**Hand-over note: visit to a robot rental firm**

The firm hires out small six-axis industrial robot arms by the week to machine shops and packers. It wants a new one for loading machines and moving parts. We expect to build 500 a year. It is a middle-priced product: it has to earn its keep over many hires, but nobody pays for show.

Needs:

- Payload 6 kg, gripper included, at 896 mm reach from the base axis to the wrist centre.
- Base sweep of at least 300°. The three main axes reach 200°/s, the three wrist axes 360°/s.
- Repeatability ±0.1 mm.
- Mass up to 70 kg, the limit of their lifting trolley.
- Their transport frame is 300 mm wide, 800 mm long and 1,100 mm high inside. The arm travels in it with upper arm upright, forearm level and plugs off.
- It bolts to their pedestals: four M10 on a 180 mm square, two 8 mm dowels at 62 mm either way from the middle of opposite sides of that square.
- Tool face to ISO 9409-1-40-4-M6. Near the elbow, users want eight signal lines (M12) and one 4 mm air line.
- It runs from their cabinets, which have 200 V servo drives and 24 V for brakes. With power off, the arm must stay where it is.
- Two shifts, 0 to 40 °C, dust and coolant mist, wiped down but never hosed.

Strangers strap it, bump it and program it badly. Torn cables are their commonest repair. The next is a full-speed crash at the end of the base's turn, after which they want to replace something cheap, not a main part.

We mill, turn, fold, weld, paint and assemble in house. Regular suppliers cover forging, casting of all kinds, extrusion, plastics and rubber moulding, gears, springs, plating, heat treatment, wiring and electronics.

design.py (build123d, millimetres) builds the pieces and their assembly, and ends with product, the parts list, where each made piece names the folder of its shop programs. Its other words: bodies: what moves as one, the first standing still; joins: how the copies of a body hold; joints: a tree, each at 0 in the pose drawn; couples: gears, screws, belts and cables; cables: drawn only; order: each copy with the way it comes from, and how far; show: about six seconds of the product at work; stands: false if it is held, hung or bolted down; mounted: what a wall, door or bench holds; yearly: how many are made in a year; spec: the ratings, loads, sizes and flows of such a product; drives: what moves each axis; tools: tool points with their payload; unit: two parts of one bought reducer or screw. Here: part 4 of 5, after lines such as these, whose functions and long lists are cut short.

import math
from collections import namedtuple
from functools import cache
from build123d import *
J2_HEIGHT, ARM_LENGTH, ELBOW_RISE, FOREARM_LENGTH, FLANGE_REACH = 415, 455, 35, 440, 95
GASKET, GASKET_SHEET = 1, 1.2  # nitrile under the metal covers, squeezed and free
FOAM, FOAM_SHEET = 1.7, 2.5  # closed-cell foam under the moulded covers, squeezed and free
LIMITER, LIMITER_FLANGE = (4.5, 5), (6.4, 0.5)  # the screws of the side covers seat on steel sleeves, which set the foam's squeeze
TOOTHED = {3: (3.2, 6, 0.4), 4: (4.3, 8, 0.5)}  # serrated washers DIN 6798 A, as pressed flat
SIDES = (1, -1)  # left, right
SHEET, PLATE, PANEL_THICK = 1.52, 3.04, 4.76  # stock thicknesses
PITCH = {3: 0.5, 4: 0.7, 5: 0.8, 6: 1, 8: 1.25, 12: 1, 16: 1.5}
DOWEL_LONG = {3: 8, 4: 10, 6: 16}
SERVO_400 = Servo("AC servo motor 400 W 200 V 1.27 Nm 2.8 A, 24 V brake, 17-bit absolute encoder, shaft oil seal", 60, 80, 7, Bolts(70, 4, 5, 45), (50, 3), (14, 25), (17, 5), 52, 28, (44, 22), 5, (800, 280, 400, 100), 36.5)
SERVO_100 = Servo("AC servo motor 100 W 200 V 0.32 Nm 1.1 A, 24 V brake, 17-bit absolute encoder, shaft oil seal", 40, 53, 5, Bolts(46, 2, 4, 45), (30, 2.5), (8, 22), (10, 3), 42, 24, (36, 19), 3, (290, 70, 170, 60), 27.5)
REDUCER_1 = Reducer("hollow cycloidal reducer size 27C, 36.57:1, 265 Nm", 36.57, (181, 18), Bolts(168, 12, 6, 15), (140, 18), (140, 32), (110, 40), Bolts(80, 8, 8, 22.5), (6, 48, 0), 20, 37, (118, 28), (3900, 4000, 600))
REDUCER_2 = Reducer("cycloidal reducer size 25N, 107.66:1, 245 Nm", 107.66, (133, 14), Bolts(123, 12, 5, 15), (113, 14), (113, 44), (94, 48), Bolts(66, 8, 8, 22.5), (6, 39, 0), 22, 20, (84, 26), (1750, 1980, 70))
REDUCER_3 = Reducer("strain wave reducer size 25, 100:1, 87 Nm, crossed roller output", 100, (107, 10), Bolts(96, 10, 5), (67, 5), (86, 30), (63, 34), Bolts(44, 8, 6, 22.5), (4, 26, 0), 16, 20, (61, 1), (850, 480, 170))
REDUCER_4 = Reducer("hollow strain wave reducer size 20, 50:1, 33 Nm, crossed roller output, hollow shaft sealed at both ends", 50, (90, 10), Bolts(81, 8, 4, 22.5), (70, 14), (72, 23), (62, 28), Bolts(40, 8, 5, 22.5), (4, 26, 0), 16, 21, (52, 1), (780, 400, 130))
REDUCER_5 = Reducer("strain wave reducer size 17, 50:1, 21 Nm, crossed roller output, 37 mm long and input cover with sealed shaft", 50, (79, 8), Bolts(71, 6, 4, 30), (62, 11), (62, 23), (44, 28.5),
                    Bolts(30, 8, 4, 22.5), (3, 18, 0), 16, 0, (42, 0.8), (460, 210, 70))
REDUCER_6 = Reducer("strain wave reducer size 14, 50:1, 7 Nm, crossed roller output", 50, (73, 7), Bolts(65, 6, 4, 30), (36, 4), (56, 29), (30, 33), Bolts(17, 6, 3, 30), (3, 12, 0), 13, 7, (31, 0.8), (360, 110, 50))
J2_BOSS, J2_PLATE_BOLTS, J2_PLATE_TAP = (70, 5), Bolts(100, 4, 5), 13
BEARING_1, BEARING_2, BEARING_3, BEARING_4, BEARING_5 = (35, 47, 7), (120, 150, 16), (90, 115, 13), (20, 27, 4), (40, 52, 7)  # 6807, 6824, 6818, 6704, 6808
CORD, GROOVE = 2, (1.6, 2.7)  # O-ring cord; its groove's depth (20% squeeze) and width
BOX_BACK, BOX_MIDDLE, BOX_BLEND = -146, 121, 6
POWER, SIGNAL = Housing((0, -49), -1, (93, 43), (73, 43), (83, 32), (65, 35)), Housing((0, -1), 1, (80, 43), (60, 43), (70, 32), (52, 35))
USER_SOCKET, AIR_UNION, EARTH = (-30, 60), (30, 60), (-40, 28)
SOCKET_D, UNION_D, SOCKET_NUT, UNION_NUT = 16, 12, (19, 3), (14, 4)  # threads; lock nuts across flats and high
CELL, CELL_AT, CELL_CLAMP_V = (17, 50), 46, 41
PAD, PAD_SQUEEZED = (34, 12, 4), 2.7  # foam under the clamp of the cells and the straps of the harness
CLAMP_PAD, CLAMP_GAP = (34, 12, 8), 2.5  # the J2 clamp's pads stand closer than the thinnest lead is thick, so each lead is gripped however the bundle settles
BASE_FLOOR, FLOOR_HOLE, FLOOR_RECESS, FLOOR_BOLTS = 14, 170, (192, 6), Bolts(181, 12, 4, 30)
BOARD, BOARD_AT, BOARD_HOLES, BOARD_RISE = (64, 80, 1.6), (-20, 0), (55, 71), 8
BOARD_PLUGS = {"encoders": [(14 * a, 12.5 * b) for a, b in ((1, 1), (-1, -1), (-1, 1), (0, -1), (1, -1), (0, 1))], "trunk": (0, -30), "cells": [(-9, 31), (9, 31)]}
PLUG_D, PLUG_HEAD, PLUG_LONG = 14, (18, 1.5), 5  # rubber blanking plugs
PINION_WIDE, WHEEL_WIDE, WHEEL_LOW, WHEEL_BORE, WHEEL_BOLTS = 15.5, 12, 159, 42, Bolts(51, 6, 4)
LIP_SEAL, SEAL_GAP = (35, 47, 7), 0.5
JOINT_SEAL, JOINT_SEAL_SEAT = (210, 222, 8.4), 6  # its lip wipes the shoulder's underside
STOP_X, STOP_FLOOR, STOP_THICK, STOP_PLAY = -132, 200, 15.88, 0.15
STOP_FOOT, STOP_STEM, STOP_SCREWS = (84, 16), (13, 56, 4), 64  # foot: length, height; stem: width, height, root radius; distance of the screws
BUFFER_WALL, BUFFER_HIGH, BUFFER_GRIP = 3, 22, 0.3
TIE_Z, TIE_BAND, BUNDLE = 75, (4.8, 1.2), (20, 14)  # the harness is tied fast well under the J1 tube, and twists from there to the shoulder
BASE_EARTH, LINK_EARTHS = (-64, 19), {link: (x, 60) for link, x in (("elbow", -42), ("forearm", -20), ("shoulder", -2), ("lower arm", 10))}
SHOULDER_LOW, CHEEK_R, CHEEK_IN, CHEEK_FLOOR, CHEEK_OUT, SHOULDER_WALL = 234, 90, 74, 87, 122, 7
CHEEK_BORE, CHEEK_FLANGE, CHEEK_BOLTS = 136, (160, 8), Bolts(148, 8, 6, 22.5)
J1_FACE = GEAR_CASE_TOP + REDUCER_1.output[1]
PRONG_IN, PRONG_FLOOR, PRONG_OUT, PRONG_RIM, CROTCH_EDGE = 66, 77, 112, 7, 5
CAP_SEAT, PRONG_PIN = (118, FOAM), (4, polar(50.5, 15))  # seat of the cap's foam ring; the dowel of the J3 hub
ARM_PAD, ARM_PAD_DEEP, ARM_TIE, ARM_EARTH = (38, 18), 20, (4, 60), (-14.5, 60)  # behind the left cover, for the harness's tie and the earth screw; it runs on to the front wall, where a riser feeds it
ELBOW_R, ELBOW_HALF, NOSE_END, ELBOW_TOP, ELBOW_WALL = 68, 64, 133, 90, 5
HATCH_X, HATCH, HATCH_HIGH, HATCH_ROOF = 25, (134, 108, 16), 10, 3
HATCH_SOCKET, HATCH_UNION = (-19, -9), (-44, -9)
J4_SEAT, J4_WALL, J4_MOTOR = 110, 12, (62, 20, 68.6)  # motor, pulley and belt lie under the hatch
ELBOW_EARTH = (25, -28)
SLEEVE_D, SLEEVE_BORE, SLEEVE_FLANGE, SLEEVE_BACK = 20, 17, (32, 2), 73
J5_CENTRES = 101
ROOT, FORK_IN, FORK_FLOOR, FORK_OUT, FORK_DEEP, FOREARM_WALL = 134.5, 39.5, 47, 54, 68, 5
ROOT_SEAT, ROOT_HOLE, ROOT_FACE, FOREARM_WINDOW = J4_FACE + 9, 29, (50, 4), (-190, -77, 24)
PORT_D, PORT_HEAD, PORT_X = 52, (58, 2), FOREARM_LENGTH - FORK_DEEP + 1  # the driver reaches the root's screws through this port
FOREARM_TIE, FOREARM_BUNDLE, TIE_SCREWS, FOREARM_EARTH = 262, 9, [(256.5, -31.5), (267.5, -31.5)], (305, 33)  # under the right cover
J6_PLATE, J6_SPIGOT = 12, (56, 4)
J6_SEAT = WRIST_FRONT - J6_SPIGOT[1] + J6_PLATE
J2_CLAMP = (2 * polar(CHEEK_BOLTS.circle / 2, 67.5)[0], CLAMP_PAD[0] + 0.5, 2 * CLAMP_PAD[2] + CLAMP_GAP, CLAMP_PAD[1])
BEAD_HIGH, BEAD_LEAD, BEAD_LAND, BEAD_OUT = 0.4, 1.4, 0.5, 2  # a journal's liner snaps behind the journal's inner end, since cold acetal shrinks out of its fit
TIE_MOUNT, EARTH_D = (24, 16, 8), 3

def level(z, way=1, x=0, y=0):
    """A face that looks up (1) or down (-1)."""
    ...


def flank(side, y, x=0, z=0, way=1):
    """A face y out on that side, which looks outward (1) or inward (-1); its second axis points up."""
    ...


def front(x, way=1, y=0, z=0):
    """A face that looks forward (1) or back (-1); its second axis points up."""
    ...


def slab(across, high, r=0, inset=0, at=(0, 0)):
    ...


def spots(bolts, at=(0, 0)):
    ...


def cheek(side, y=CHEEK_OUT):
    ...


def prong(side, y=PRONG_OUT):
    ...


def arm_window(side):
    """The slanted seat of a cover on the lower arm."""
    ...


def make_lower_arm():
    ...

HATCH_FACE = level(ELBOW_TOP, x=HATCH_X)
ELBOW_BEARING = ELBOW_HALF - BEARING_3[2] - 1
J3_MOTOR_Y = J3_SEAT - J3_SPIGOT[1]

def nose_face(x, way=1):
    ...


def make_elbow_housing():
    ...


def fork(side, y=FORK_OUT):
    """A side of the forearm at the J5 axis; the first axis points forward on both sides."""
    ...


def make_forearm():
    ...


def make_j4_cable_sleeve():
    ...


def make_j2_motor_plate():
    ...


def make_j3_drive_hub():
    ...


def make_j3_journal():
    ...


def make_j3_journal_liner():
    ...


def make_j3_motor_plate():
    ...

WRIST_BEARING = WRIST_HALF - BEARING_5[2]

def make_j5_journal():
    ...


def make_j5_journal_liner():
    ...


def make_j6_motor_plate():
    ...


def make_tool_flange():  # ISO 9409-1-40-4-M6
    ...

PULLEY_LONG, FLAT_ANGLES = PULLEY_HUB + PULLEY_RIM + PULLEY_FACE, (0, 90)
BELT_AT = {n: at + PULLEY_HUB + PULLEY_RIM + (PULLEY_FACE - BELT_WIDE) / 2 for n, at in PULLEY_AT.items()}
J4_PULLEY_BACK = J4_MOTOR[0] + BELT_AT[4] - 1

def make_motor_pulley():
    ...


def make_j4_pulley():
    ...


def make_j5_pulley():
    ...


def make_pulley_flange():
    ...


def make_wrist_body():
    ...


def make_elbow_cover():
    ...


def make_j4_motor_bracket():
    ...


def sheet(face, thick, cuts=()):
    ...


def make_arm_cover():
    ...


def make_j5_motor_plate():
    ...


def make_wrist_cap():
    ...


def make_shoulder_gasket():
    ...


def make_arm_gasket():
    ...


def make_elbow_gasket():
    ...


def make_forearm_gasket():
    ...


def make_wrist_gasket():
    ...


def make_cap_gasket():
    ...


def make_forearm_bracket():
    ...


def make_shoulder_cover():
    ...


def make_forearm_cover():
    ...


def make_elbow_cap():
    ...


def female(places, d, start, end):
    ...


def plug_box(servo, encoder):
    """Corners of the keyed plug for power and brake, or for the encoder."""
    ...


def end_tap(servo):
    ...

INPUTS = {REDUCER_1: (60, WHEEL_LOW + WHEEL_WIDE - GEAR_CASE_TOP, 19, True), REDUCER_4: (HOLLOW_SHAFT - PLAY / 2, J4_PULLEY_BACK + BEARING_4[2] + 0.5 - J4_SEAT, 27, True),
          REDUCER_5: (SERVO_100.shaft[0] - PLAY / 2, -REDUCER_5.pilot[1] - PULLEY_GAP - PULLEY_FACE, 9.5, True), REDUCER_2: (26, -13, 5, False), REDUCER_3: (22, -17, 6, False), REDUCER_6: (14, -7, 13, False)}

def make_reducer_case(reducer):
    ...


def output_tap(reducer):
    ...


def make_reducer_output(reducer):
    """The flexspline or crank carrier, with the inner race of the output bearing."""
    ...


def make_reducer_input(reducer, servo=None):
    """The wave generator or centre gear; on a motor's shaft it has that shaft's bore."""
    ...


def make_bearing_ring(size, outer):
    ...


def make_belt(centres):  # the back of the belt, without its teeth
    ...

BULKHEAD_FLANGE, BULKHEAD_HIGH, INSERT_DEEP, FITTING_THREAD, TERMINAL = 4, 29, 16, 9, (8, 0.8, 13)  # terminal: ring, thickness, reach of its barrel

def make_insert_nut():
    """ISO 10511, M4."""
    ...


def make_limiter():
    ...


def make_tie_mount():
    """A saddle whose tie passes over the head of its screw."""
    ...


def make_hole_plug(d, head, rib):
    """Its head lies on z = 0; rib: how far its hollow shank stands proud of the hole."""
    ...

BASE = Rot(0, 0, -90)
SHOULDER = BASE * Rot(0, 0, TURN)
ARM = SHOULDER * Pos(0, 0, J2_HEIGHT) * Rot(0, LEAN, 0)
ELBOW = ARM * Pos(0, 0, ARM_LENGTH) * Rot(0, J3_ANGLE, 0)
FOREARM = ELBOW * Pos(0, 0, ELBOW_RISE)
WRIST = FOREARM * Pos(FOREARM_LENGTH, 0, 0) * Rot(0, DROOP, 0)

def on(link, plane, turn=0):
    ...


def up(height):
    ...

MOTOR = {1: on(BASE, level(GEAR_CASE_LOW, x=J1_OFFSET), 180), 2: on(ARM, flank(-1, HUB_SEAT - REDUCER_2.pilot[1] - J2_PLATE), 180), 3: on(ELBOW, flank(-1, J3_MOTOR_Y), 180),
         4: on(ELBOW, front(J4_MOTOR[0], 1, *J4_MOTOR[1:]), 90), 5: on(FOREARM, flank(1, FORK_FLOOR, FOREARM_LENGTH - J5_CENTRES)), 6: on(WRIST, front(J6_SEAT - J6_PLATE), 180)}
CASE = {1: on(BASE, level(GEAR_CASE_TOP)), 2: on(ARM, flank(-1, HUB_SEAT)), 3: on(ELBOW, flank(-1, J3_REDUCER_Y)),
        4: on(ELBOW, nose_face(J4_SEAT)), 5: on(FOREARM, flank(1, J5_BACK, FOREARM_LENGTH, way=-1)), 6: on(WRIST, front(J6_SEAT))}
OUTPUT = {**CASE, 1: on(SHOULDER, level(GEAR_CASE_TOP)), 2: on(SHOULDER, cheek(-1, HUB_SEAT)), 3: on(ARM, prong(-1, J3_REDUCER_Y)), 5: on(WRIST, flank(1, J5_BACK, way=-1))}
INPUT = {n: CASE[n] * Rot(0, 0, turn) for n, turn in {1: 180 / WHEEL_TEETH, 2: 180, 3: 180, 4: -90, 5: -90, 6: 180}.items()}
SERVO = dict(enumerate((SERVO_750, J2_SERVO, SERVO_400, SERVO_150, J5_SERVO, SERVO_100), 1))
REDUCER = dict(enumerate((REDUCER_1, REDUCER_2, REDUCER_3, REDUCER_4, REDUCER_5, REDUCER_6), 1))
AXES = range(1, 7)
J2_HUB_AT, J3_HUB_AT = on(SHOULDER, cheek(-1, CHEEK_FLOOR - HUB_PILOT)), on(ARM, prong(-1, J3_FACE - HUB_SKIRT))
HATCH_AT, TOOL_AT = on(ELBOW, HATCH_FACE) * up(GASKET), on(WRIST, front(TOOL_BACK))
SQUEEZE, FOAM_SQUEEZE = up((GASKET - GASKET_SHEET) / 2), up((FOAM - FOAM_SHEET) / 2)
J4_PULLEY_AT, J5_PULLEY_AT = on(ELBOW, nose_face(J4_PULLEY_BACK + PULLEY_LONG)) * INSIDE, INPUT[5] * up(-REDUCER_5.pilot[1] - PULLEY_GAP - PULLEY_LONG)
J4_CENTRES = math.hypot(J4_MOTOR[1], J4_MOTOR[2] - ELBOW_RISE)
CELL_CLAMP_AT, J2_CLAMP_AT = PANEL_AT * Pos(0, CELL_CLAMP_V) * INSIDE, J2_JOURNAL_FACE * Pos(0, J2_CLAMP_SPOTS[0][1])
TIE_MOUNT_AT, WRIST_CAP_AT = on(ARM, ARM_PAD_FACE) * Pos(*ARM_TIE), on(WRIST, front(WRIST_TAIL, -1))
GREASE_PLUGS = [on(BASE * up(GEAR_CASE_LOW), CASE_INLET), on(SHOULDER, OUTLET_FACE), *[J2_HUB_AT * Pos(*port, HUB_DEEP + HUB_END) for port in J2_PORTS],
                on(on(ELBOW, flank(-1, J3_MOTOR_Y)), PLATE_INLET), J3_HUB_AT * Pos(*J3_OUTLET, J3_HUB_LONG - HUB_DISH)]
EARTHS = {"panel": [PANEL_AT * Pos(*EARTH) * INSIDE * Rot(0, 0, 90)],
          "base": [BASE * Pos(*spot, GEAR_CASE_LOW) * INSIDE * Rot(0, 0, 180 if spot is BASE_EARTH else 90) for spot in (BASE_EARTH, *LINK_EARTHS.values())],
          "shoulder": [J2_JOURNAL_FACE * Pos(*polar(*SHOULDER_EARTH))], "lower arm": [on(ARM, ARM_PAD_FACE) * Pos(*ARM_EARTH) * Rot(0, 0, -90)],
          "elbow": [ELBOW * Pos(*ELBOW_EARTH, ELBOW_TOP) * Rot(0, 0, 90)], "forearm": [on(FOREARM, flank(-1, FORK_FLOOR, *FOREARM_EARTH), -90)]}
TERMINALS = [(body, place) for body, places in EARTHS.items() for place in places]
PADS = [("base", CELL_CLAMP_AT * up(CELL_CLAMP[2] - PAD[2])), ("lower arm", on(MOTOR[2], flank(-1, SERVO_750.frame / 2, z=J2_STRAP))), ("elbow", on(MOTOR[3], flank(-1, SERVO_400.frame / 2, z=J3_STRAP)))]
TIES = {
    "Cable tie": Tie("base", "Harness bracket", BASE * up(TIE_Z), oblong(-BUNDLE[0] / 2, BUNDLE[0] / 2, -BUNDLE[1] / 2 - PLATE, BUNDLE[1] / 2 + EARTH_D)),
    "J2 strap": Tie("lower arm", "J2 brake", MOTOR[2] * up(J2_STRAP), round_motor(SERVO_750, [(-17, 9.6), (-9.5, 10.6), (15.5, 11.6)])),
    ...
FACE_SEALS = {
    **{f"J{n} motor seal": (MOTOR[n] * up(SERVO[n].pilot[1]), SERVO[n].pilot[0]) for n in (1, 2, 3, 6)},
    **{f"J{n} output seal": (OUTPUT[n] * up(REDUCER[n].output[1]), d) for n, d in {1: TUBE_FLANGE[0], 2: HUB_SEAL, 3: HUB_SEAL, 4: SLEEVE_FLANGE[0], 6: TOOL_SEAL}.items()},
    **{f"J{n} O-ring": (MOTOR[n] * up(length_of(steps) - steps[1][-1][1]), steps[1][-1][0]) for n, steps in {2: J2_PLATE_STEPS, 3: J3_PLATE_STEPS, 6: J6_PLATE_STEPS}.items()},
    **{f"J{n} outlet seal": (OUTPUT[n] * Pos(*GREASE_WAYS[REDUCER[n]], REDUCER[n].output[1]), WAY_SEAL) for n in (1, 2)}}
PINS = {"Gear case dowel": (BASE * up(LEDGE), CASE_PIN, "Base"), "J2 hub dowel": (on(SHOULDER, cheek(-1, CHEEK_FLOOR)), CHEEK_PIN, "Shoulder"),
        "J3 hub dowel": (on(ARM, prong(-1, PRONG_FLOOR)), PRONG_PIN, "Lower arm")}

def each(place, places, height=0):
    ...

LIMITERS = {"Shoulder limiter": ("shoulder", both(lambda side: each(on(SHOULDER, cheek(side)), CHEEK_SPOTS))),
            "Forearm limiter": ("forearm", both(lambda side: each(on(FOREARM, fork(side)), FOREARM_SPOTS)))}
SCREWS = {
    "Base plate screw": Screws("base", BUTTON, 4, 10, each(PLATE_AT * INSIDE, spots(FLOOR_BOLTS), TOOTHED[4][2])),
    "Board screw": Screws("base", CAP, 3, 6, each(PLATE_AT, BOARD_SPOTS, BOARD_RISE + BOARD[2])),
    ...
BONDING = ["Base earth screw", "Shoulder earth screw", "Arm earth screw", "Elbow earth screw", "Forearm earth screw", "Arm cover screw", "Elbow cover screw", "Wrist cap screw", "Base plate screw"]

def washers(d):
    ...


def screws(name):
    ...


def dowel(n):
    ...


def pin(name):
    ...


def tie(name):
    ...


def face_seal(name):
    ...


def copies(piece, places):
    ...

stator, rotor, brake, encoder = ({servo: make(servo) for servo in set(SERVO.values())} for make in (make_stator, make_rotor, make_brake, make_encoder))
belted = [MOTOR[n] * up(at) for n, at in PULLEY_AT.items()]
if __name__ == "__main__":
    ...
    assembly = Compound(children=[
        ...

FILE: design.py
        *copies(sheet(slab(*CLAMP_PAD[:2]), CLAMP_PAD[2]), [J2_CLAMP_AT * up(J2_CLAMP[2] - CLAMP_PAD[2]), J2_CLAMP_AT]),  # Clamp pad
        *copies(make_shoulder_gasket(), [on(SHOULDER, cheek(side)) * FOAM_SQUEEZE for side in SIDES]),  # Shoulder gasket
        *copies(make_shoulder_cover(), [on(SHOULDER, cheek(side, CHEEK_OUT + FOAM)) for side in SIDES]),  # Shoulder cover
        *copies(make_limiter(), LIMITERS["Shoulder limiter"][1]),  # Shoulder limiter
        ARM * make_lower_arm(),  # Lower arm-1
        MOTOR[2] * make_j2_motor_plate(),  # J2 motor plate-1
        face_seal("J2 O-ring"),  # J2 O-ring-1
        *copies(make_arm_gasket(), [on(ARM, arm_window(side)) * SQUEEZE for side in SIDES]),  # Arm gasket
        *copies(make_arm_cover(), [on(ARM, arm_window(side)) * up(GASKET) for side in SIDES]),  # Arm cover
        J3_HUB_AT * make_j3_drive_hub(),  # J3 drive hub-1
        on(ARM, prong(1, ELBOW_BEARING)) * make_j3_journal(),  # J3 journal-1
        on(ARM, prong(1, ELBOW_BEARING)) * make_bearing_ring(BEARING_3, False),  # J3 bearing inner-1
        on(ELBOW, flank(1, ELBOW_BEARING)) * make_bearing_ring(BEARING_3, True),  # J3 bearing outer-1
        on(ARM, prong(1, ELBOW_BEARING - BEAD_OUT)) * make_j3_journal_liner(),  # J3 journal liner-1
        TIE_MOUNT_AT * make_tie_mount(),  # Tie mount-1
        *copies(make_cap_gasket(), [on(ARM, prong(side, PRONG_OUT - (CAP_SEAT[1] + FOAM_SHEET) / 2)) for side in SIDES]),  # Cap gasket
        *copies(make_elbow_cap(), [on(ARM, prong(side)) for side in SIDES]),  # Elbow cap
        ELBOW * make_elbow_housing(),  # Elbow housing-1
        on(ELBOW, flank(-1, J3_MOTOR_Y)) * make_j3_motor_plate(),  # J3 motor plate-1
        face_seal("J3 O-ring"),  # J3 O-ring-1
        MOTOR[4] * Rot(0, 0, -90) * make_j4_motor_bracket(),  # J4 motor bracket-1
        *copies(make_insert_nut(), each(MOTOR[5], spots(SERVO_100.bolts), PLATE)),  # Motor nut
        *copies(make_motor_pulley(), belted),  # Motor pulley
        *copies(make_pulley_flange(), [place * up(PULLEY_LONG) for place in belted]),  # Pulley flange
        J4_PULLEY_AT * make_j4_pulley(),  # J4 pulley-1
        on(ELBOW, nose_face(J4_PULLEY_BACK)) * make_bearing_ring(BEARING_4, True),  # J4 bearing outer-1
        on(FOREARM, front(J4_PULLEY_BACK)) * make_bearing_ring(BEARING_4, False),  # J4 bearing inner-1
        MOTOR[4] * up(BELT_AT[4]) * Rot(0, 0, 90 + math.degrees(math.atan2(J4_MOTOR[2] - ELBOW_RISE, J4_MOTOR[1]))) * make_belt(J4_CENTRES),  # J4 belt-1
        on(ELBOW, HATCH_FACE) * SQUEEZE * make_elbow_gasket(),  # Elbow gasket-1
        HATCH_AT * make_elbow_cover(),  # Elbow cover-1
        on(FOREARM, front(SLEEVE_BACK)) * make_j4_cable_sleeve(),  # J4 cable sleeve-1
        FOREARM * make_forearm(),  # Forearm-1
        on(FOREARM, front(PORT_X)) * make_hole_plug(PORT_D, PORT_HEAD, 0.6),  # Port plug-1
        on(FOREARM, level(-FOREARM_BUNDLE / 2, -1, FOREARM_TIE, -FORK_FLOOR - PLATE)) * make_forearm_bracket(),  # Forearm bracket-1
        MOTOR[5] * make_j5_motor_plate(),  # J5 motor plate-1
        J5_PULLEY_AT * make_j5_pulley(),  # J5 pulley-1

        MOTOR[5] * up(BELT_AT[5]) * Rot(0, 0, 180) * make_belt(J5_CENTRES),  # J5 belt-1
        on(FOREARM, fork(-1, WRIST_BEARING)) * make_j5_journal(),  # J5 journal-1
        on(FOREARM, fork(-1, WRIST_BEARING - BEAD_OUT)) * make_j5_journal_liner(),  # J5 journal liner-1
        on(FOREARM, fork(-1, WRIST_BEARING)) * make_bearing_ring(BEARING_5, False),  # J5 bearing inner-1
        on(WRIST, flank(-1, WRIST_BEARING)) * make_bearing_ring(BEARING_5, True),  # J5 bearing outer-1
        *copies(make_forearm_gasket(), [on(FOREARM, fork(side)) * FOAM_SQUEEZE for side in SIDES]),  # Forearm gasket
        *copies(make_forearm_cover(), [on(FOREARM, fork(side, FORK_OUT + FOAM)) for side in SIDES]),  # Forearm cover
        *copies(make_limiter(), LIMITERS["Forearm limiter"][1]),  # Forearm limiter
        WRIST * make_wrist_body(),  # Wrist body-1
        WRIST_CAP_AT * SQUEEZE * make_wrist_gasket(),  # Wrist gasket-1
        WRIST_CAP_AT * up(GASKET) * make_wrist_cap(),  # Wrist cap-1
        on(WRIST, front(J6_SEAT - J6_PLATE)) * make_j6_motor_plate(),  # J6 motor plate-1
        face_seal("J6 O-ring"),  # J6 O-ring-1
        TOOL_AT * make_tool_flange(),  # Tool flange-1
        face_seal("J1 motor seal"),  # J1 motor seal-1
        face_seal("J2 motor seal"),  # J2 motor seal-1
        face_seal("J3 motor seal"),  # J3 motor seal-1
        face_seal("J6 motor seal"),  # J6 motor seal-1
        face_seal("J1 output seal"),  # J1 output seal-1
        face_seal("J2 output seal"),  # J2 output seal-1
        face_seal("J3 output seal"),  # J3 output seal-1
        face_seal("J4 output seal"),  # J4 output seal-1
        face_seal("J6 output seal"),  # J6 output seal-1
        face_seal("J1 outlet seal"),  # J1 outlet seal-1
        face_seal("J2 outlet seal"),  # J2 outlet seal-1
        pin("Gear case dowel"),  # Gear case dowel-1
        pin("J2 hub dowel"),  # J2 hub dowel-1
        pin("J3 hub dowel"),  # J3 hub dowel-1
        tie("Cable tie"),  # Cable tie-1
        tie("J2 strap"),  # J2 strap-1
        tie("Arm tie"),  # Arm tie-1
        tie("J3 strap"),  # J3 strap-1
        tie("Forearm tie"),  # Forearm tie-1
        tie("J6 lead tie"),  # J6 lead tie-1
        MOTOR[1] * stator[SERVO[1]],  # J1 stator-1
        MOTOR[1] * rotor[SERVO[1]],  # J1 rotor-1
        MOTOR[1] * brake[SERVO[1]],  # J1 brake-1
        MOTOR[1] * encoder[SERVO[1]],  # J1 encoder-1
        CASE[1] * make_reducer_case(REDUCER_1),  # J1 reducer case-1
        OUTPUT[1] * make_reducer_output(REDUCER_1),  # J1 reducer output-1
        INPUT[1] * make_reducer_input(REDUCER_1),  # J1 reducer input-1
        dowel(1),  # J1 dowel-1
        MOTOR[2] * stator[SERVO[2]],  # J2 stator-1
        MOTOR[2] * rotor[SERVO[2]],  # J2 rotor-1
        MOTOR[2] * brake[SERVO[2]],  # J2 brake-1
        MOTOR[2] * encoder[SERVO[2]],  # J2 encoder-1
        CASE[2] * make_reducer_case(REDUCER_2),  # J2 reducer case-1
        OUTPUT[2] * make_reducer_output(REDUCER_2),  # J2 reducer output-1
        INPUT[2] * make_reducer_input(REDUCER_2, SERVO[2]),  # J2 reducer input-1
        dowel(2),  # J2 dowel-1
        MOTOR[3] * stator[SERVO[3]],  # J3 stator-1
        MOTOR[3] * rotor[SERVO[3]],  # J3 rotor-1
        MOTOR[3] * brake[SERVO[3]],  # J3 brake-1
        MOTOR[3] * encoder[SERVO[3]],  # J3 encoder-1
        CASE[3] * make_reducer_case(REDUCER_3),  # J3 reducer case-1
        OUTPUT[3] * make_reducer_output(REDUCER_3),  # J3 reducer output-1
        INPUT[3] * make_reducer_input(REDUCER_3, SERVO[3]),  # J3 reducer input-1
        dowel(3),  # J3 dowel-1
        MOTOR[4] * stator[SERVO[4]],  # J4 stator-1
        MOTOR[4] * rotor[SERVO[4]],  # J4 rotor-1
        MOTOR[4] * brake[SERVO[4]],  # J4 brake-1
        MOTOR[4] * encoder[SERVO[4]],  # J4 encoder-1
        CASE[4] * make_reducer_case(REDUCER_4),  # J4 reducer case-1
        OUTPUT[4] * make_reducer_output(REDUCER_4),  # J4 reducer output-1
        INPUT[4] * make_reducer_input(REDUCER_4),  # J4 reducer input-1
        dowel(4),  # J4 dowel-1
        MOTOR[5] * stator[SERVO[5]],  # J5 stator-1
        MOTOR[5] * rotor[SERVO[5]],  # J5 rotor-1
        MOTOR[5] * brake[SERVO[5]],  # J5 brake-1
        MOTOR[5] * encoder[SERVO[5]],  # J5 encoder-1
        CASE[5] * make_reducer_case(REDUCER_5),  # J5 reducer case-1
        OUTPUT[5] * make_reducer_output(REDUCER_5),  # J5 reducer output-1
        INPUT[5] * make_reducer_input(REDUCER_5),  # J5 reducer input-1
        dowel(5),  # J5 dowel-1
        MOTOR[6] * stator[SERVO[6]],  # J6 stator-1
        MOTOR[6] * rotor[SERVO[6]],  # J6 rotor-1
        MOTOR[6] * brake[SERVO[6]],  # J6 brake-1
        MOTOR[6] * encoder[SERVO[6]],  # J6 encoder-1
        CASE[6] * make_reducer_case(REDUCER_6),  # J6 reducer case-1
        OUTPUT[6] * make_reducer_output(REDUCER_6),  # J6 reducer output-1
        INPUT[6] * make_reducer_input(REDUCER_6, SERVO[6]),  # J6 reducer input-1
        dowel(6),  # J6 dowel-1
        *screws("Base plate screw"),  # Base plate screw
        *screws("Board screw"),  # Board screw
        *screws("Panel screw"),  # Panel screw
        *screws("Bulkhead screw"),  # Bulkhead screw
        *screws("Panel earth screw"),  # Panel earth screw
        *screws("Base earth screw"),  # Base earth screw
        *screws("Harness bracket screw"),  # Harness bracket screw
        *screws("Cell clamp screw"),  # Cell clamp screw
        *screws("Gear case screw"),  # Gear case screw
        *screws("Stop screw"),  # Stop screw
        *screws("J1 grease plug"),  # J1 grease plug
        *screws("J1 reducer screw"),  # J1 reducer screw
        *screws("J1 motor screw"),  # J1 motor screw
        *screws("J1 wheel screw"),  # J1 wheel screw
        *screws("J1 shaft screw"),  # J1 shaft screw
        *screws("Shoulder screw"),  # Shoulder screw
        *screws("J1 outlet plug"),  # J1 outlet plug
        *screws("Peg screw"),  # Peg screw
        *screws("J2 hub screw"),  # J2 hub screw
        *screws("J2 output screw"),  # J2 output screw
        *screws("J2 grease plug"),  # J2 grease plug
        *screws("J2 journal screw"),  # J2 journal screw
        *screws("Shoulder earth screw"),  # Shoulder earth screw
        *screws("Shoulder cover screw"),  # Shoulder cover screw
        *screws("J2 reducer screw"),  # J2 reducer screw
        *screws("J2 plate screw"),  # J2 plate screw
        *screws("J2 motor screw"),  # J2 motor screw
        *screws("J2 shaft screw"),  # J2 shaft screw
        *screws("J3 hub screw"),  # J3 hub screw
        *screws("J3 output screw"),  # J3 output screw
        *screws("J3 grease plug"),  # J3 grease plug
        *screws("J3 outlet plug"),  # J3 outlet plug
        *screws("J3 journal screw"),  # J3 journal screw
        *screws("Tie mount screw"),  # Tie mount screw
        *screws("Arm earth screw"),  # Arm earth screw
        *screws("Elbow cap screw"),  # Elbow cap screw
        *screws("Arm cover screw"),  # Arm cover screw
        *screws("J3 reducer screw"),  # J3 reducer screw
        *screws("J3 motor screw"),  # J3 motor screw
        *screws("J3 shaft screw"),  # J3 shaft screw
        *screws("J4 reducer screw"),  # J4 reducer screw
        *screws("J4 motor screw"),  # J4 motor screw
        *screws("J4 bracket screw"),  # J4 bracket screw
        *screws("Elbow earth screw"),  # Elbow earth screw
        *screws("J4 motor set screw"),  # J4 motor set screw
        *screws("J4 input set screw"),  # J4 input set screw
        *screws("Elbow cover screw"),  # Elbow cover screw
        *screws("Forearm screw"),  # Forearm screw
        *screws("J5 reducer screw"),  # J5 reducer screw
        *screws("J5 journal screw"),  # J5 journal screw
        *screws("J5 motor screw"),  # J5 motor screw
        *screws("J5 plate screw"),  # J5 plate screw
        *screws("J5 motor set screw"),  # J5 motor set screw
        *screws("J5 input set screw"),  # J5 input set screw
        *screws("Forearm bracket screw"),  # Forearm bracket screw
        *screws("Forearm earth screw"),  # Forearm earth screw
        *screws("Forearm cover screw"),  # Forearm cover screw
        *screws("J5 output screw"),  # J5 output screw
        *screws("Wrist cap screw"),  # Wrist cap screw
        *screws("J6 reducer screw"),  # J6 reducer screw
        *screws("J6 motor screw"),  # J6 motor screw
        *screws("J6 shaft screw"),  # J6 shaft screw
        *screws("Flange screw"),  # Flange screw
    ])


# ================================================================ the harness
# Supply rails, all from the cabinet, which holds the fuses and the drives' overload trips:
#   200 V three-phase from the six servo drives, through 18 poles of the power connector (400 V, 16 A): 4.8 A rated and 15 A for a second to J1 and J2, 2.8 and 9 A to J3, 1.6 and 5 A to J4, 1.1 and 3.5 A to J5 and J6.
#   24 V from three brake relays (J1; J2 and J3; the wrist), through its other six poles: 0.4 A to each brake. Without it the brakes close.
#   5 V, 0.7 A from the drives' encoder inputs, through the signal connector and a 1.5 A fuse on the junction board.
#   3.6 V, under 1 mA from the two cells, each with a fuse and a diode on the junction board, for the encoders' turn counters.
# Each motor has a power cable (phases of 0.75 mm2 on J1 and J2, 0.5 on J3 and 0.25 on J4 to J6; earth of 0.5 mm2 or more; brake pair) from the power connector to the plug on its brake,
# and an encoder cable (5 V, 0 V, data pair, cell) from the junction board to the plug on its encoder, which also reports the motor's temperature.
# The stop buttons and the gate switch act in the cabinet, in two channels: they take away the drives' torque and the brakes' 24 V.
# The user cable (8 x 0.14 mm2) and the air tube run from the panel to the elbow cover.
# Earth leads of 1.5 mm2 run from the power connector's two earth terminals to the panel and to the gear case, and from the gear case one each to shoulder, lower arm, elbow and forearm.
# Each has its own terminals and screws, lies in the bundle through every clamp and tie on its way, and ends just past the last of them.
# The wrist holds only the J6 motor, and is earthed by that motor's core. The seats of its plate are masked, and so are those of the serrated washers on the metal covers.
# All that passes a joint is PUR robot cable for 90 C and a twist of 900 degrees a metre either way, greased except where it is held. It is held on both sides of each joint, so that no plug is pulled:
#   J1: harness bracket and J2 clamp, 340 apart.  J2: that clamp and the strap on the J2 motor.  J3: the arm's tie and the strap on the J3 motor.
#   J4: that strap and the forearm's tie, 280 apart.  J5: that tie and the one on the J6 motor, 280 apart.
# At J2 and J3 all leads cross behind the motor as one bundle, in a bow that leaves slack at every angle, and nothing else stands in the plane that it sweeps:
# the motor's own leads go through the journal and under the strap with the rest, turn round inside the link, and come back along the motor's side to their plugs.
# The leads at the panel have 150 of slack, so that it can be drawn off to reach cells and board; they are drawn straight
# The leads of J5 and J6 and the forearm's earth lead pass through the J4 belt, and are undone and drawn back to change it.
# A lead is (axis or "user", second) or ("earth", link). The bundle is two rows of them, side by side along X; in each column the outer one stands first
COLUMNS = [((2, False), (2, True)), ((3, False), (3, True)), (("user", True), (4, True)), (("user", False), (4, False)), ((6, True), (6, False)), ((5, False), (5, True)),
           (("earth", "elbow"), ("earth", "forearm")), (("earth", "lower arm"), ("earth", "shoulder"))]
# Through J1 it is gathered round the axis
IN_TUBE = {lead: (5 * k - 7.5, v) for v, row in {-5: [(3, True), (4, True), (4, False), (6, False)], 0: [(2, True), (2, False), (5, False), (5, True)],
                                                 5: [(3, False), ("user", True), ("user", False), (6, True)]}.items() for k, lead in enumerate(row)}
IN_TUBE |= {("earth", link): (EARTH_D * (k - 1.5), 8.5) for k, link in enumerate(LINK_EARTHS)}
LINKS = {"base": BASE, "shoulder": SHOULDER, "lower arm": ARM, "elbow": ELBOW, "forearm": FOREARM, "wrist": WRIST}
UNDER_TIE, FLOOR_LANE, CHEEK_LANE, PRONG_LANE, RISER_Y, FORK_LANE = 48, 265.8, CHEEK_FLOOR + CHEEK_FLANGE[1] + J2_CLAMP[2] / 2, 95.5, -3, -62
J2_BOW, J2_LANE, J3_BOW, J3_LANE = 120, 46.5, 110, SERVO_400.frame / 2 + 0.1  # how far out the bundle crosses behind each motor; its middle over J2's, and its underside on J3's
ARM_SHIFT, J3_OWN, EARTH_IN_J4 = 1.5, {False: -14.1, True: -9.5}, 5  # the bundle is narrower past J2; J3's two leads lie side by side in the journal
U_TURNS = {(2, False): (-53, -4), (2, True): (-46, -12), (3, False): (-47, 7.5), (3, True): (-36, 2)}  # x and y at which a motor's own lead comes down beside it
RISERS = {(4, True): (-11, -24), ("user", True): (-7, -14), (4, False): (-3, -6), ("user", False): (1, 6)}  # x at the foot and the top of the climb to the elbow's hatch
BEND = 3.2  # diameters
PANEL_OUT, POWER_Z = BOX_BACK - GASKET - PANEL_THICK, BOX_MIDDLE + POWER.at[1]
BOARD_TOP = FLOOR_RECESS[1] - GASKET - SHEET + BOARD_RISE + BOARD[2]


def point(place, *at):
    return [round(v, 3) for v in (place * Pos(*at)).position]


def way(place, *along):
    return [round(v, 5) for v in ((place * Pos(*along)).position - place.position).normalized()]


def leg(body, corners, radius):
    """Points and headings along straight runs with round bends, fast to one link."""
    corners = [Vector(c) for c in corners]
    runs = [(b - a).normalized() for a, b in zip(corners, corners[1:])]
    stops = [(corners[0], runs[0])]
    for corner, a, b in zip(corners[1:], runs, runs[1:]):
        back = radius * math.tan(math.radians(a.get_angle(b)) / 2)
        stops += [(corner - a * back, a), (corner + b * back, b)]
    stops.append((corners[-1], runs[-1]))
    stops = [stop for stop, before in zip(stops, [None, *stops]) if not before or (stop[0] - before[0]).length > 0.5]
    return [[body, point(LINKS[body], *at), way(LINKS[body], *heading)] for at, heading in stops]


def plug_face(n, encoder, link, face):
    """The middle of one face of a motor's plug, in the link's frame."""
    low, high = plug_box(SERVO[n], encoder)
    at = [(a + b) / 2 + f * (b - a) / 2 for a, b, f in zip(low, high, face)]
    return (link.inverse() * MOTOR[n] * Pos(*at)).position


def board_plug(at):
    return Vector(BOARD_AT[0] + at[0], BOARD_AT[1] + at[1], BOARD_TOP + 6)


def thickness(lead):
    n, second = lead
    return EARTH_D if n == "earth" else 4 if second else {1: 6, 2: 6, 3: 5}.get(n, 4)


def in_bundle(lead):
    """Where a lead lies across the bundle, and how far outside its middle plane."""
    widths = [max(map(thickness, column)) for column in COLUMNS]
    k = next(k for k, column in enumerate(COLUMNS) if lead in column)
    outer, inner = COLUMNS[k]
    return sum(widths[:k]) + (widths[k] - sum(widths)) / 2, thickness(inner) / 2 if lead == outer else -thickness(outer) / 2


def in_window(x, along, deep):
    """A place behind the left cover of the lower arm."""
    return arm_window(1).from_local_coords((-x, along, -deep))


def barrel_of(body, k=0, out=10):
    """A point in line with a terminal's barrel, and its mouth."""
    return [(LINKS.get(body, BASE).inverse() * EARTHS[body][k] * Pos(TERMINAL[2] + along, 0, 2.2)).position for along in (out, 0)]


def back_to_plug(lead, z):
    """A lead of J2 or J3 from past the strap, down beside its motor and back along it."""
    (n, second), (x, y), d = lead, U_TURNS[lead], thickness(lead)
    end, side = plug_face(n, second, LINKS[CARRIER[n]], (0, 0, 1)), -SERVO[n].frame / 2 - d / 2 - 0.3
    return [(x, y, z), (x, y, end.Z), (side, end.Y - 10, end.Z), (side, end.Y, end.Z)]


def in_base(lead):
    """From the panel, the board or the gear case to under the harness bracket; J1's own leads go straight to their plugs."""
    (n, second), (u, v) = lead, IN_TUBE.get(lead, (0, 0))
    if n == "earth":
        out, mouth = barrel_of("base", 1 + list(LINK_EARTHS).index(second))
        return [mouth, out, (out.X, out.Y, TIE_Z - 15), (u, v, TIE_Z - 15)]
    if n == "user":
        (across, high), side = AIR_UNION if second else USER_SOCKET, -1 if second else 1
        return [(PANEL_OUT + FITTING_THREAD, -across, BOX_MIDDLE + high), (-112, -across, BOX_MIDDLE + high), (-100, side * 46, UNDER_TIE + 4), (u, side * 46, UNDER_TIE + 4), (u, v, UNDER_TIE + 4)]
    if second:
        at = board_plug(BOARD_PLUGS["encoders"][n - 1])
        return [at, (at.X, at.Y, 34), (u, v, TIE_Z - 14)] if n > 1 else [at, plug_face(1, second, BASE, (1, 0, 0)) - Vector(24, 0, 0)]
    if n > 1:
        z = POWER_Z - 0.8 * u
        return [(PANEL_OUT + INSERT_DEEP, v, z), (-112, v, z), (-80, v, UNDER_TIE - 0.6 * u), (u, v, UNDER_TIE - 0.6 * u)]
    return [(PANEL_OUT + INSERT_DEEP, -21, POWER_Z - 8), (-105, -21, POWER_Z - 8), (-60, -21, 30), (-8, -21, 30), (12, -8, 30)]


def harness(lead):
    """One lead from the base to its plug or terminal, as the corners of its way in each link. Of a motor's two, the second is the encoder's."""
    (n, second), d = lead, thickness(lead)
    if n == 1:
        return {"base": [*in_base(lead), plug_face(1, second, BASE, (1, 0, 0))]}
    (u, v), (x, o), r = IN_TUBE[lead], in_bundle(lead), BEND * d
    ways = {"base": [*in_base(lead), (u, v, TIE_Z + 5)],
            "shoulder": [(u, v, J1_FACE - 4), (u, v, FLOOR_LANE - 0.6 * v), (x, 52, FLOOR_LANE - o), (x, CHEEK_LANE + o, 312 - o)]}
    if second == "shoulder":
        out, mouth = barrel_of("shoulder", out=6)
        ways["shoulder"] += [(x, CHEEK_LANE + o, mouth.Z), out, mouth]
        return ways
    ways["shoulder"] += [(x, CHEEK_LANE + o, J2_HEIGHT - 60)]
    ways["lower arm"] = [(x, J2_BOW + o, 0), (x, J2_BOW + o, J2_LANE + o)]
    if n == 2:
        ways["lower arm"] += [(x, U_TURNS[lead][1], J2_LANE + o), *back_to_plug(lead, J2_LANE + o)]
        return ways
    ways["lower arm"] += [(x, 15 + o, J2_LANE + o), (x, 15 + o, 110)]
    if second == "lower arm":
        out, mouth = barrel_of("lower arm")
        ways["lower arm"] += [in_window(mouth.X, -15, 18), out, mouth]
        return ways
    x, deep = x - ARM_SHIFT, ARM_PAD_DEEP - TIE_MOUNT[2] - 4.5 - o
    tied = x - ARM_TIE[0]
    ways["lower arm"] += [in_window(tied, -15, deep + 8), in_window(tied, ARM_TIE[1] - 20, deep), in_window(tied, ARM_TIE[1] + 12, deep), in_window(tied, 102, deep + 5), (tied, PRONG_LANE + o, ARM_LENGTH - 70)]
    x, z = (J3_OWN[second], J3_LANE + d / 2) if n == 3 else (x, J3_LANE + d + o)
    over, top = J3_BOW + o, z + PAD_SQUEEZED - 0.1
    ways["elbow"] = [(x, over, 0), (x, over, z), (x, 48, z), (x, 36, top)]
    if n == 3:
        ways["elbow"] += [(x, U_TURNS[lead][1], top), *back_to_plug(lead, top)]
    elif lead in RISERS:
        foot, head = RISERS[lead]
        ways["elbow"] += [(x, 19, top), (foot, RISER_Y, top), (head, RISER_Y, 62)]
        if n == 4:
            end = plug_face(4, second, ELBOW, (0, 1, 0))
            ways["elbow"] += [(end.X, RISER_Y, end.Z), end]
        else:
            across, y = HATCH_UNION if second else HATCH_SOCKET
            ways["elbow"] += [(HATCH_X + across, y, 80), (HATCH_X + across, y, ELBOW_TOP + GASKET + HATCH_HIGH - FITTING_THREAD)]
    elif second == "elbow":
        out, mouth = barrel_of("elbow", out=RISER_Y - ELBOW_EARTH[1] - TERMINAL[2])
        ways["elbow"] += [(x, 18, top), (x + 4, RISER_Y, 44), (out.X, RISER_Y, 70), out, mouth]
    elif second == "forearm":
        out, mouth = barrel_of("forearm", out=20 - EARTH_IN_J4)
        ways["elbow"] += [(x, 6.5, top), (30, 6.5, ELBOW_RISE + EARTH_IN_J4 + 1), (50, 0, ELBOW_RISE + EARTH_IN_J4 + 1), (SLEEVE_BACK - 4, 0, ELBOW_RISE + EARTH_IN_J4)]
        ways["forearm"] = [(ROOT_SEAT + 5, 0, EARTH_IN_J4), (FOREARM_TIE + 10, 0, EARTH_IN_J4), (290, -6, out.Z + 4), (out.X, -24, out.Z + 4), out, mouth]
    else:
        y, o = (2.2 if n == 5 else -2.2), math.copysign(2.2, o)
        ways["elbow"] += [(x, y, top), (45, y, ELBOW_RISE + o), (SLEEVE_BACK - 4, y, ELBOW_RISE + o)]
        ways["forearm"] = [(ROOT_SEAT + 5, y, o), (FOREARM_TIE + 18, y, o)]
        if n == 5:
            end = plug_face(5, second, FOREARM, (1, 0, 0))
            ways["forearm"] += [end - Vector(14, 0, 0), end]
        else:
            end, out = plug_face(6, second, WRIST, (0, 0, 1)), 4
            ways["forearm"] += [(300, FORK_LANE, o), (330, FORK_LANE, o), (375, FORK_LANE, 28 + o), (405, FORK_LANE, 28 + o), (FOREARM_LENGTH + 2, FORK_LANE, 1.5 * o), (FOREARM_LENGTH + 2, FORK_LANE + r, 1.5 * o)]
            ways["wrist"] = [(out, -23.3 - r, end.Z), (out, -23.3, end.Z), (end.X, -23.3, end.Z)]
    return ways


def incoming_earths():
    """From the power connector to the panel, and to the gear case."""
    inside, panel, case = PANEL_OUT + INSERT_DEEP, barrel_of("panel"), barrel_of("base")
    return [[(inside, 26, POWER_Z), (-122, 26, POWER_Z), (-122, panel[0].Y, 100), (panel[0].X, panel[0].Y, 112), panel[1]],
            [(inside, case[0].Y, POWER_Z), (-118, case[0].Y, POWER_Z), (-92, case[0].Y, case[0].Z), case[1]]]


def cables():
    def finish(n, second):
        return "yellow rubber" if n == "earth" else (("black rubber", "blue plastic") if n == "user" else ("orange rubber", "green rubber"))[second]
    runs = [(thickness(lead), [stop for body, corners in harness(lead).items() for stop in leg(body, corners, BEND * thickness(lead))], finish(*lead))
            for lead in ((1, False), (1, True), *(lead for column in COLUMNS for lead in column))]
    runs += [(EARTH_D, leg("base", corners, BEND * EARTH_D), "yellow rubber") for corners in incoming_earths()]
    for side, at in zip(SIDES, BOARD_PLUGS["cells"]):
        trunk, z, end = board_plug(BOARD_PLUGS["trunk"]) + Vector(7 * side, 0, 0), BOX_MIDDLE + SIGNAL.at[1] + 4 * side, board_plug(at)
        runs.append((6, leg("base", [(PANEL_OUT + INSERT_DEEP, -10, z), (-110, -10, z), (-70, trunk.Y, z), (trunk.X, trunk.Y, z), trunk], 19), "grey rubber"))
        cell = Vector(BOX_BACK - GASKET + CELL[0] / 2, side * CELL[0] / 2, BOX_MIDDLE + CELL_AT - CELL[1] / 2)
        for step, colour in ((1, "red rubber"), (-1, "black rubber")):
            y, z = cell.Y + step, 126 - 2 * side + step
            corners = [(cell.X, y, cell.Z), (cell.X, y, 134), (-116, y, 132), (-100, end.Y, z), (end.X + step, end.Y, z), end + Vector(step, 0, 0)]
            runs.append((1.4, leg("base", corners, 5), colour))
    return [{"d": d, "finish": colour, "through": through} for d, through, colour in runs]


# ================================================================ the product
# The castings are solution treated and aged to T6 at the foundry, which has no step of its own here
YELLOW, BLACK, A356, ALUMINIUM = "#f5c400 paint", "black paint", "aluminium A356", "aluminium 6061-T6"
MADE = {
    (A356, YELLOW): ["Base", "Lower arm", "Elbow housing", "Forearm"],
    (A356, BLACK): ["Shoulder"],
    (ALUMINIUM, "aluminium"): ["J1 gear case", "J2 motor plate", "J3 motor plate", "J4 motor bracket", "Motor pulley", "J4 pulley", "J5 pulley", "Pulley flange"],
    (ALUMINIUM, "black anodised"): ["Wrist body", "Elbow cover", "J6 motor plate"],
    ("aluminium 5052-H32", YELLOW): ["Arm cover"],
    ("aluminium 5052-H32", "black anodised"): ["Wrist cap"],
    ("steel C45", "blackened steel"): ["J2 drive hub", "J2 journal", "J3 drive hub", "J3 journal", "J5 journal", "J1 cable tube"],
    ("alloy steel 42CrMo4", "blackened steel"): ["Stop peg"],
    ("mild steel S235", "blackened steel"): ["Stop post"],
    ("alloy steel 42CrMo4", "nickel steel"): ["Tool flange"],
    ("case-hardening steel 16MnCr5", "steel"): ["J1 pinion", "J1 wheel"],
    ("steel DC01", "zinc steel"): ["Base plate", "Harness bracket", "Cell clamp", "J2 cable clamp", "Forearm bracket", "J5 motor plate"],
    ("steel DC01", YELLOW): ["Connector panel"],
    ("ABS", "black plastic"): ["Shoulder cover", "Elbow cap"],
    ("ABS", "#f5c400 plastic"): ["Forearm cover"],
    ("acetal (POM)", "white plastic"): ["J4 cable sleeve", "J1 tube liner", "J2 journal liner", "J3 journal liner", "J5 journal liner"],
    ("rubber NBR", "black rubber"): ["Base gasket", "Panel gasket", "Arm gasket", "Elbow gasket", "Wrist gasket"],
    ("foam", "black rubber"): ["Cap gasket", "Shoulder gasket", "Forearm gasket"],
    ("FR4", "green plastic"): ["Junction board"]}
SERVO_PARTS, REDUCER_PARTS = ("stator", "rotor", "brake", "encoder"), ("reducer case", "reducer output", "reducer input")


def bought(name, material, finish, grams, **more):
    return {"bought": name, "material": material, "finish": finish, "grams": grams, **more}


def male(d):
    return [{"male": True, "d": d, "pitch": PITCH[d], "from": [0, 0, 0], "to": [0, 0, -FITTING_THREAD]}]

def pieces():
    found = {name: {"folder": name.lower().replace(" ", "_"), "material": material, "finish": finish} for (material, finish), names in MADE.items() for name in names}
    found |= {name: {"bought": f"{s.standard} M{s.size}x{s.long}", "finish": "zinc steel" if name in ("Peg screw", "Panel earth screw", *BONDING) else "blackened steel"} for name, s in SCREWS.items()}
    for n in AXES:
        servo, reducer = SERVO[n], REDUCER[n]
        for part, grams, finish in zip(SERVO_PARTS, servo.grams, ("black paint", "steel", "dark grey paint", "red plastic")):
            found[f"J{n} {part}"] = bought(f"J{n} {servo.name}", "steel", finish, grams)
        for part, grams, finish in zip(REDUCER_PARTS, reducer.grams, ("blackened steel", "steel", "steel")):
            found[f"J{n} {part}"] = bought(reducer.name, "steel", finish, grams)
        found[f"J{n} rotor"]["threads"] = female([(0, 0)], servo.end_screw, servo.shaft[1], servo.shaft[1] - end_tap(servo))
        found[f"J{n} reducer output"]["threads"] = female(spots(reducer.taps), reducer.taps.size, reducer.output[1], reducer.output[1] - output_tap(reducer))
        found[f"J{n} dowel"] = {"bought": f"ISO2338 {reducer.dowel[0]}x{DOWEL_LONG[reducer.dowel[0]]}"}
    found["J1 reducer input"]["threads"] = female(spots(WHEEL_BOLTS), WHEEL_BOLTS.size, INPUTS[REDUCER_1][1], INPUTS[REDUCER_1][1] + 10)
    found["J2 reducer case"]["threads"] = female(spots(J2_PLATE_BOLTS), J2_PLATE_BOLTS.size, -REDUCER_2.pilot[1], J2_PLATE_TAP - REDUCER_2.pilot[1])
    for n, number, size, grams in ((1, 6807, BEARING_1, 30), (2, 6824, BEARING_2, 570), (3, 6818, BEARING_3, 280), (4, 6704, BEARING_4, 6), (5, 6808, BEARING_5, 34)):
        name = "sealed ball bearing {}-2RS {}, {} x {} x {}".format(number, "C4" if n in (2, 3) else "C3", *size)
        found |= {f"J{n} bearing {part}": bought(name, "steel", "steel", grams / 2) for part in ("inner", "outer")}
    found |= {name: {"bought": f"ISO2338 {d}x{DOWEL_LONG[d]}"} for name, (_, (d, _), _) in PINS.items()}
    found |= {name: bought(f"cable tie {TIE_BAND[0]} mm, heat stabilised", "nylon PA6", "black plastic", 1) for name in TIES}
    found |= {name: {"bought": f"ORING {outside - 2 * CORD}x{CORD}", "material": "rubber NBR"} for name, (_, outside) in FACE_SEALS.items()}
    return found | {
        **{name: {"bought": "ISO10511 M4"} for name in ("Motor nut", "Earth nut")},
        "Socket nut": bought("lock nut M16 x 1.5, 19 across flats", "brass", "nickel steel", 3, threads=female([(0, 0)], SOCKET_D, 0, SOCKET_NUT[1])),
        "Union nut": bought("lock nut M12 x 1, 14 across flats", "brass", "nickel steel", 2, threads=female([(0, 0)], UNION_D, 0, UNION_NUT[1])),
        "Earth terminal": bought("crimp ring terminal M4 for 1.5 mm2, with insulation grip", "copper", "zinc steel", 1),
        **{f"Toothed washer M{d}": bought(f"serrated lock washer DIN 6798 A {bore}", "steel", "zinc steel", grams) for (d, (bore, _, _)), grams in zip(TOOTHED.items(), (0.06, 0.14))},
        **{name: bought("flanged compression limiter for M3, {} x {}".format(*LIMITER), "steel", "zinc steel", 0.4) for name in LIMITERS},
        "Plug seal": bought("copper sealing ring DIN 7603 A 6 x 10", "copper", "copper", 0.4),
        "Foam pad": bought("self-adhesive silicone foam pad {} x {} x {}".format(*PAD), "foam", "black rubber", 0.4),
        "Clamp pad": bought("self-adhesive pad of firm silicone sponge {} x {} x {}".format(*CLAMP_PAD), "foam", "black rubber", 1.5),
        "Tie mount": bought("screw-down saddle for a cable tie, M4", "nylon PA6", "black plastic", 3),
        "Board standoff": {"bought": f"STANDOFF M3x{BOARD_RISE}"},
        "Power connector": bought("heavy-duty bulkhead connector size 10B with lever, three modules of 8 poles and earth, 400 V 16 A", "aluminium", "light grey paint", 230),
        "Signal connector": bought("heavy-duty bulkhead connector size 6B with lever, 24 poles and earth, 250 V 10 A", "aluminium", "light grey paint", 170),
        "User socket": bought("M12 panel socket with seal, 8 poles, 30 V 2 A", "brass", "black plastic", 22, threads=male(SOCKET_D)),
        "Air union": bought("push-in bulkhead union for 4 mm air tube", "brass", "black plastic", 14, threads=male(UNION_D)),
        "Encoder cell": bought("primary lithium cell ER17505, 3.6 V, with leads and plug", "steel", "blue plastic", 26),
        "Pinion washer": bought("shaft end washer 5.5 x 20 x 2", "steel", "blackened steel", 5),
        "J1 lip seal": bought("radial shaft seal {} x {} x {} NBR".format(*LIP_SEAL), "rubber NBR", "black rubber", 8),
        "J1 O-ring": bought(f"O-ring {REDUCER_1.pilot[0]} x {CORD} NBR 70", "rubber NBR", "black rubber", 1.9),
        "J1 joint seal": bought("axial lip seal {} x {} x {} NBR".format(*JOINT_SEAL), "rubber NBR", "black rubber", 22),
        "Stop buffer": bought(f"rectangular polyurethane sleeve {STOP_THICK:.0f} x {STOP_STEM[0]} inside, wall {BUFFER_WALL}, 90 Shore A, {BUFFER_HIGH} long", "TPU", "black rubber", 6),
        **{name: bought(f"flanged rubber blanking plug {PLUG_D} mm", "rubber NBR", "black rubber", 1) for name in ("Floor plug", "Access plug")},
        "Port plug": bought(f"flanged and ribbed rubber blanking plug {PORT_D} mm", "rubber NBR", "black rubber", 8),
        "J4 belt": bought("timing belt HTD 177-3M-6", "rubber", "black rubber", 3),
        "J5 belt": bought("timing belt HTD 300-3M-6", "rubber", "black rubber", 5)}


def one(*names):
    return [f"{name}-1" for name in names]


def several(name, count):
    return [f"{name}-{k + 1}" for k in range(count)]


def pair(*names):
    return [copy for name in names for copy in several(name, 2)]


def bodies():
    links = ("base", "shoulder", "lower arm", "elbow", "forearm", "wrist", "flange")
    found = {
        "base": [],
        "shoulder": one("Shoulder", "J1 cable tube", "J1 tube liner", "J1 bearing inner", "J1 outlet seal", "Stop peg", "J2 drive hub", "J2 hub dowel", "J2 outlet seal", "J2 journal", "J2 journal liner",
                        "J2 bearing inner", "J2 cable clamp") + pair("Shoulder gasket", "Shoulder cover", "Clamp pad") + several("Floor plug", REDUCER_1.taps.count) + ["Access plug-2", *several("Plug seal", 4)[1:]],
        "lower arm": one("Lower arm", "J2 bearing outer", "J2 motor plate", "J2 O-ring", "J3 drive hub", "J3 hub dowel", "J3 journal", "J3 journal liner", "J3 bearing inner", "Tie mount")
        + pair("Arm gasket", "Arm cover", "Cap gasket", "Elbow cap") + ["Plug seal-6"],
        "elbow": one("Elbow housing", "J3 bearing outer", "J3 motor plate", "J3 O-ring", "J4 motor bracket", "J4 belt", "Elbow gasket", "Elbow cover")
        + ["User socket-2", "Socket nut-2", "Air union-2", "Union nut-2", "Plug seal-5", "Access plug-3"],
        "forearm": one("Forearm", "J4 cable sleeve", "J4 bearing inner", "Port plug", "Forearm bracket", "J5 motor plate", "J5 belt", "J5 journal", "J5 journal liner", "J5 bearing inner")
        + pair("Forearm gasket", "Forearm cover", "Motor nut"),
        "wrist": one("Wrist body", "Wrist gasket", "Wrist cap", "J5 bearing outer", "J6 motor plate", "J6 O-ring"),
        "flange": one("Tool flange"),
        "J1 input": one("J1 wheel"), "J1 rotor": one("J1 pinion", "Pinion washer"), "J2 rotor": [], "J3 rotor": [],
        "J4 input": one("J4 pulley", "J4 bearing outer"), "J4 rotor": one("Motor pulley", "Pulley flange"), "J5 input": one("J5 pulley"), "J5 rotor": ["Motor pulley-2", "Pulley flange-2"], "J6 rotor": []}
    for n in AXES:
        motor_seal, output_seal = ([name] * (name in FACE_SEALS) for name in (f"J{n} motor seal", f"J{n} output seal"))
        found[CARRIER[n]] += one(*(f"J{n} {part}" for part in ("stator", "brake", "encoder", "reducer case")), *motor_seal)
        found[links[n] if CARRIER[n] == links[n - 1] else links[n - 1]] += one(f"J{n} reducer output", f"J{n} dowel", *output_seal)
        found[f"J{n} rotor"] += one(f"J{n} rotor")
        found[input_body(n)] += one(f"J{n} reducer input")
    for name, s in SCREWS.items():
        found[s.body] += several(name, len(s.places))
    for name, t in TIES.items():
        found[t.body] += one(name)
    carried = {"Foam pad": [body for body, _ in PADS], "Earth terminal": ["base" if body == "panel" else body for body, _ in TERMINALS],
               **{f"Toothed washer M{d}": [SCREWS[name].body for name, _ in washers(d)] for d in TOOTHED}, **{name: [body] * len(places) for name, (body, places) in LIMITERS.items()}}
    for name, carriers in carried.items():
        for copy, body in zip(several(name, len(carriers)), carriers):
            found[body].append(copy)
    return found


CARRIER = {1: "base", 2: "lower arm", 3: "elbow", 4: "elbow", 5: "forearm", 6: "wrist"}  # the link that carries each motor and reducer case


def input_body(n):
    return f"J{n} input" if INPUTS[REDUCER[n]][3] else f"J{n} rotor"


def hinge(name, fixed, moving, place, axis=(0, 0, 1), **more):
    return {"name": name, "type": "hinge", "on": fixed, "moves": moving, "at": point(place, 0, 0, 0), "axis": way(place, *axis), **more}


def put(names, place, along=(0, 0, 1), travel=60):
    return {"put": names, "from": way(place, *along), "travel": travel}


def by_way(names, places, travel):
    """A step for each way that these copies go in."""
    sets = {}
    for copy, place in zip(names, places):
        sets.setdefault(tuple(round(v, 3) for v in way(place, 0, 0, 1)), (place, []))[1].append(copy)
    return [put(copies, place, travel=travel) for place, copies in sets.values()]


def tighten(name, travel=None):
    """The screws of one set, after their washers if they have any."""
    s = SCREWS[name]
    under = [f"Toothed washer M{s.size}-{k + 1}" for k, (screw, _) in enumerate(washers(s.size)) if screw == name] if name in BONDING else []
    return [step for names in (under, several(name, len(s.places))) for step in by_way(names, s.places, travel or s.long + 25)]


def sleeved(name):
    _, places = LIMITERS[name]
    return by_way(several(name, len(places)), places, 35)


def on_both_sides(name, link, plane, travel=60):
    return [put([copy], on(link, plane(side)), travel=travel) for copy, side in zip(pair(name), SIDES)]


def servo_of(n):
    return one(*(f"J{n} {part}" for part in SERVO_PARTS))


def reducer_of(n):
    return one(*(f"J{n} {part}" for part in REDUCER_PARTS))


def bearing_of(n):
    return one(f"J{n} bearing outer", f"J{n} bearing inner")


def tied(*names):
    return [{"put": one(name), "in_place": "tied"} for name in names]


def earthing(body, screw):
    return [put([f"Earth terminal-{k + 1}" for k, (link, _) in enumerate(TERMINALS) if link == body], EARTHS[body][0]), *tighten(screw, 50)]


def coaxial_drive(n, *last):
    """A motor on its plate, and the reducer pushed onto its shaft."""
    return {"group": f"J{n} drive", "steps": [
        {"put": one(f"J{n} motor plate")}, put(one(f"J{n} motor seal"), MOTOR[n], BACK), put(servo_of(n), MOTOR[n], BACK), *tighten(f"J{n} motor screw", 130),
        put(one(f"J{n} O-ring"), MOTOR[n]), put(reducer_of(n), MOTOR[n]),
        *(tighten("J2 plate screw", 150) if n == 2 else []), *tighten(f"J{n} shaft screw", 60), put(one(f"J{n} dowel"), MOTOR[n]), *last]}


def belted_motor(n, plate, *nuts):
    """The flange is pressed on while the pulley stands on an anvil, so that no force goes through the motor's bearings."""
    k = n - 3
    return [{"group": f"J{n} motor pulley", "steps": [{"put": [f"Motor pulley-{k}"]}, put([f"Pulley flange-{k}"], MOTOR[n])]},
            {"group": f"J{n} motor", "steps": [
                {"put": one(plate)}, put(servo_of(n), MOTOR[n], BACK), *tighten(f"J{n} motor screw", 100), *nuts,
                put([f"@J{n} motor pulley"], MOTOR[n]), *tighten(f"J{n} motor set screw")]}]


def lined(journal, place):
    return {"group": journal, "steps": [{"put": one(journal)}, put(one(f"{journal} liner"), place)]}


def padded(clamp, pad, place):
    return {"group": clamp, "steps": [{"put": one(clamp)}, put(one(pad), place, BACK)]}


def fittings(k, place):
    return [put([f"User socket-{k}", f"Air union-{k}"], place), put([f"Socket nut-{k}", f"Union nut-{k}"], place, BACK)]


def greased(screw, *ports):
    """Once its chamber is shut, the reducer is filled through the inlet with the outlet open; then the plugs go in."""
    return [put([f"Plug seal-{k + 1}" for k in ports], GREASE_PLUGS[ports[0]]), *tighten(screw, 60)]


def belt_on(n):
    # The belt is laid over its pulleys with the motor slid in on its slots; a spring balance draws the motor back while the screws are tightened
    return {"put": one(f"J{n} belt"), "in_place": "wound"}


BACK, LEFT, RIGHT, AHEAD = (0, 0, -1), (0, 1, 0), (0, -1, 0), (1, 0, 0)
ORDER = [
    {"put": one("Base")}, put(one("Gear case dowel"), BASE),
    {"group": "J1 reducer", "steps": [{"put": reducer_of(1)}, put(one("J1 wheel"), BASE, BACK), *tighten("J1 wheel screw"), put(one("J1 dowel"), BASE)]},
    {"group": "J1 motor", "steps": [{"put": servo_of(1)}, put(one("J1 pinion"), BASE), put(one("Pinion washer"), BASE), *tighten("J1 shaft screw")]},
    {"group": "J1 drive", "steps": [
        {"put": one("J1 gear case")}, put(bearing_of(1), BASE, travel=80), put(one("J1 lip seal"), BASE), put(one("J1 O-ring"), BASE), put(["@J1 reducer"], BASE), *tighten("J1 reducer screw"),
        put(one("J1 motor seal"), BASE, BACK), put(["@J1 motor"], BASE, BACK), *tighten("J1 motor screw", 150),
        put(one("Harness bracket"), BASE, BACK), *tighten("Harness bracket screw"), *earthing("base", "Base earth screw")]},
    put(["@J1 drive"], BASE, travel=240), *tighten("Gear case screw", 70), put(one("J1 output seal", "J1 outlet seal", "J1 joint seal"), BASE),
    {"group": "J1 tube", "steps": [{"put": one("J1 cable tube")}, put(one("J1 tube liner"), BASE, travel=130)]}, put(["@J1 tube"], BASE, travel=130),
    put(one("Shoulder"), BASE), *tighten("Shoulder screw", 290), *greased("J1 grease plug", 0), *greased("J1 outlet plug", 1),
    put(several("Floor plug", REDUCER_1.taps.count) + ["Access plug-2"], BASE, travel=240), put(one("Access plug"), BASE, LEFT),
    put(one("Stop peg"), SHOULDER, AHEAD), *tighten("Peg screw"), put(one("Stop post"), BASE), *tighten("Stop screw"), put(one("Stop buffer"), BASE),
    {"group": "lower arm", "steps": [{"put": one("Lower arm")}, put(bearing_of(2), ARM, LEFT), put(one("J3 hub dowel"), ARM, RIGHT), put(one("Tie mount"), TIE_MOUNT_AT), *tighten("Tie mount screw", 50)]},
    put(["@lower arm"], ARM, travel=200),
    coaxial_drive(2, put(["Foam pad-2"], ARM)), put(["@J2 drive"], ARM, RIGHT, 230), *tighten("J2 reducer screw", 90),
    put(one("J2 output seal", "J2 outlet seal", "J2 hub dowel"), ARM, RIGHT), put(one("J2 drive hub"), ARM, RIGHT), *tighten("J2 output screw"), *tighten("J2 hub screw"), *greased("J2 grease plug", 2, 3),
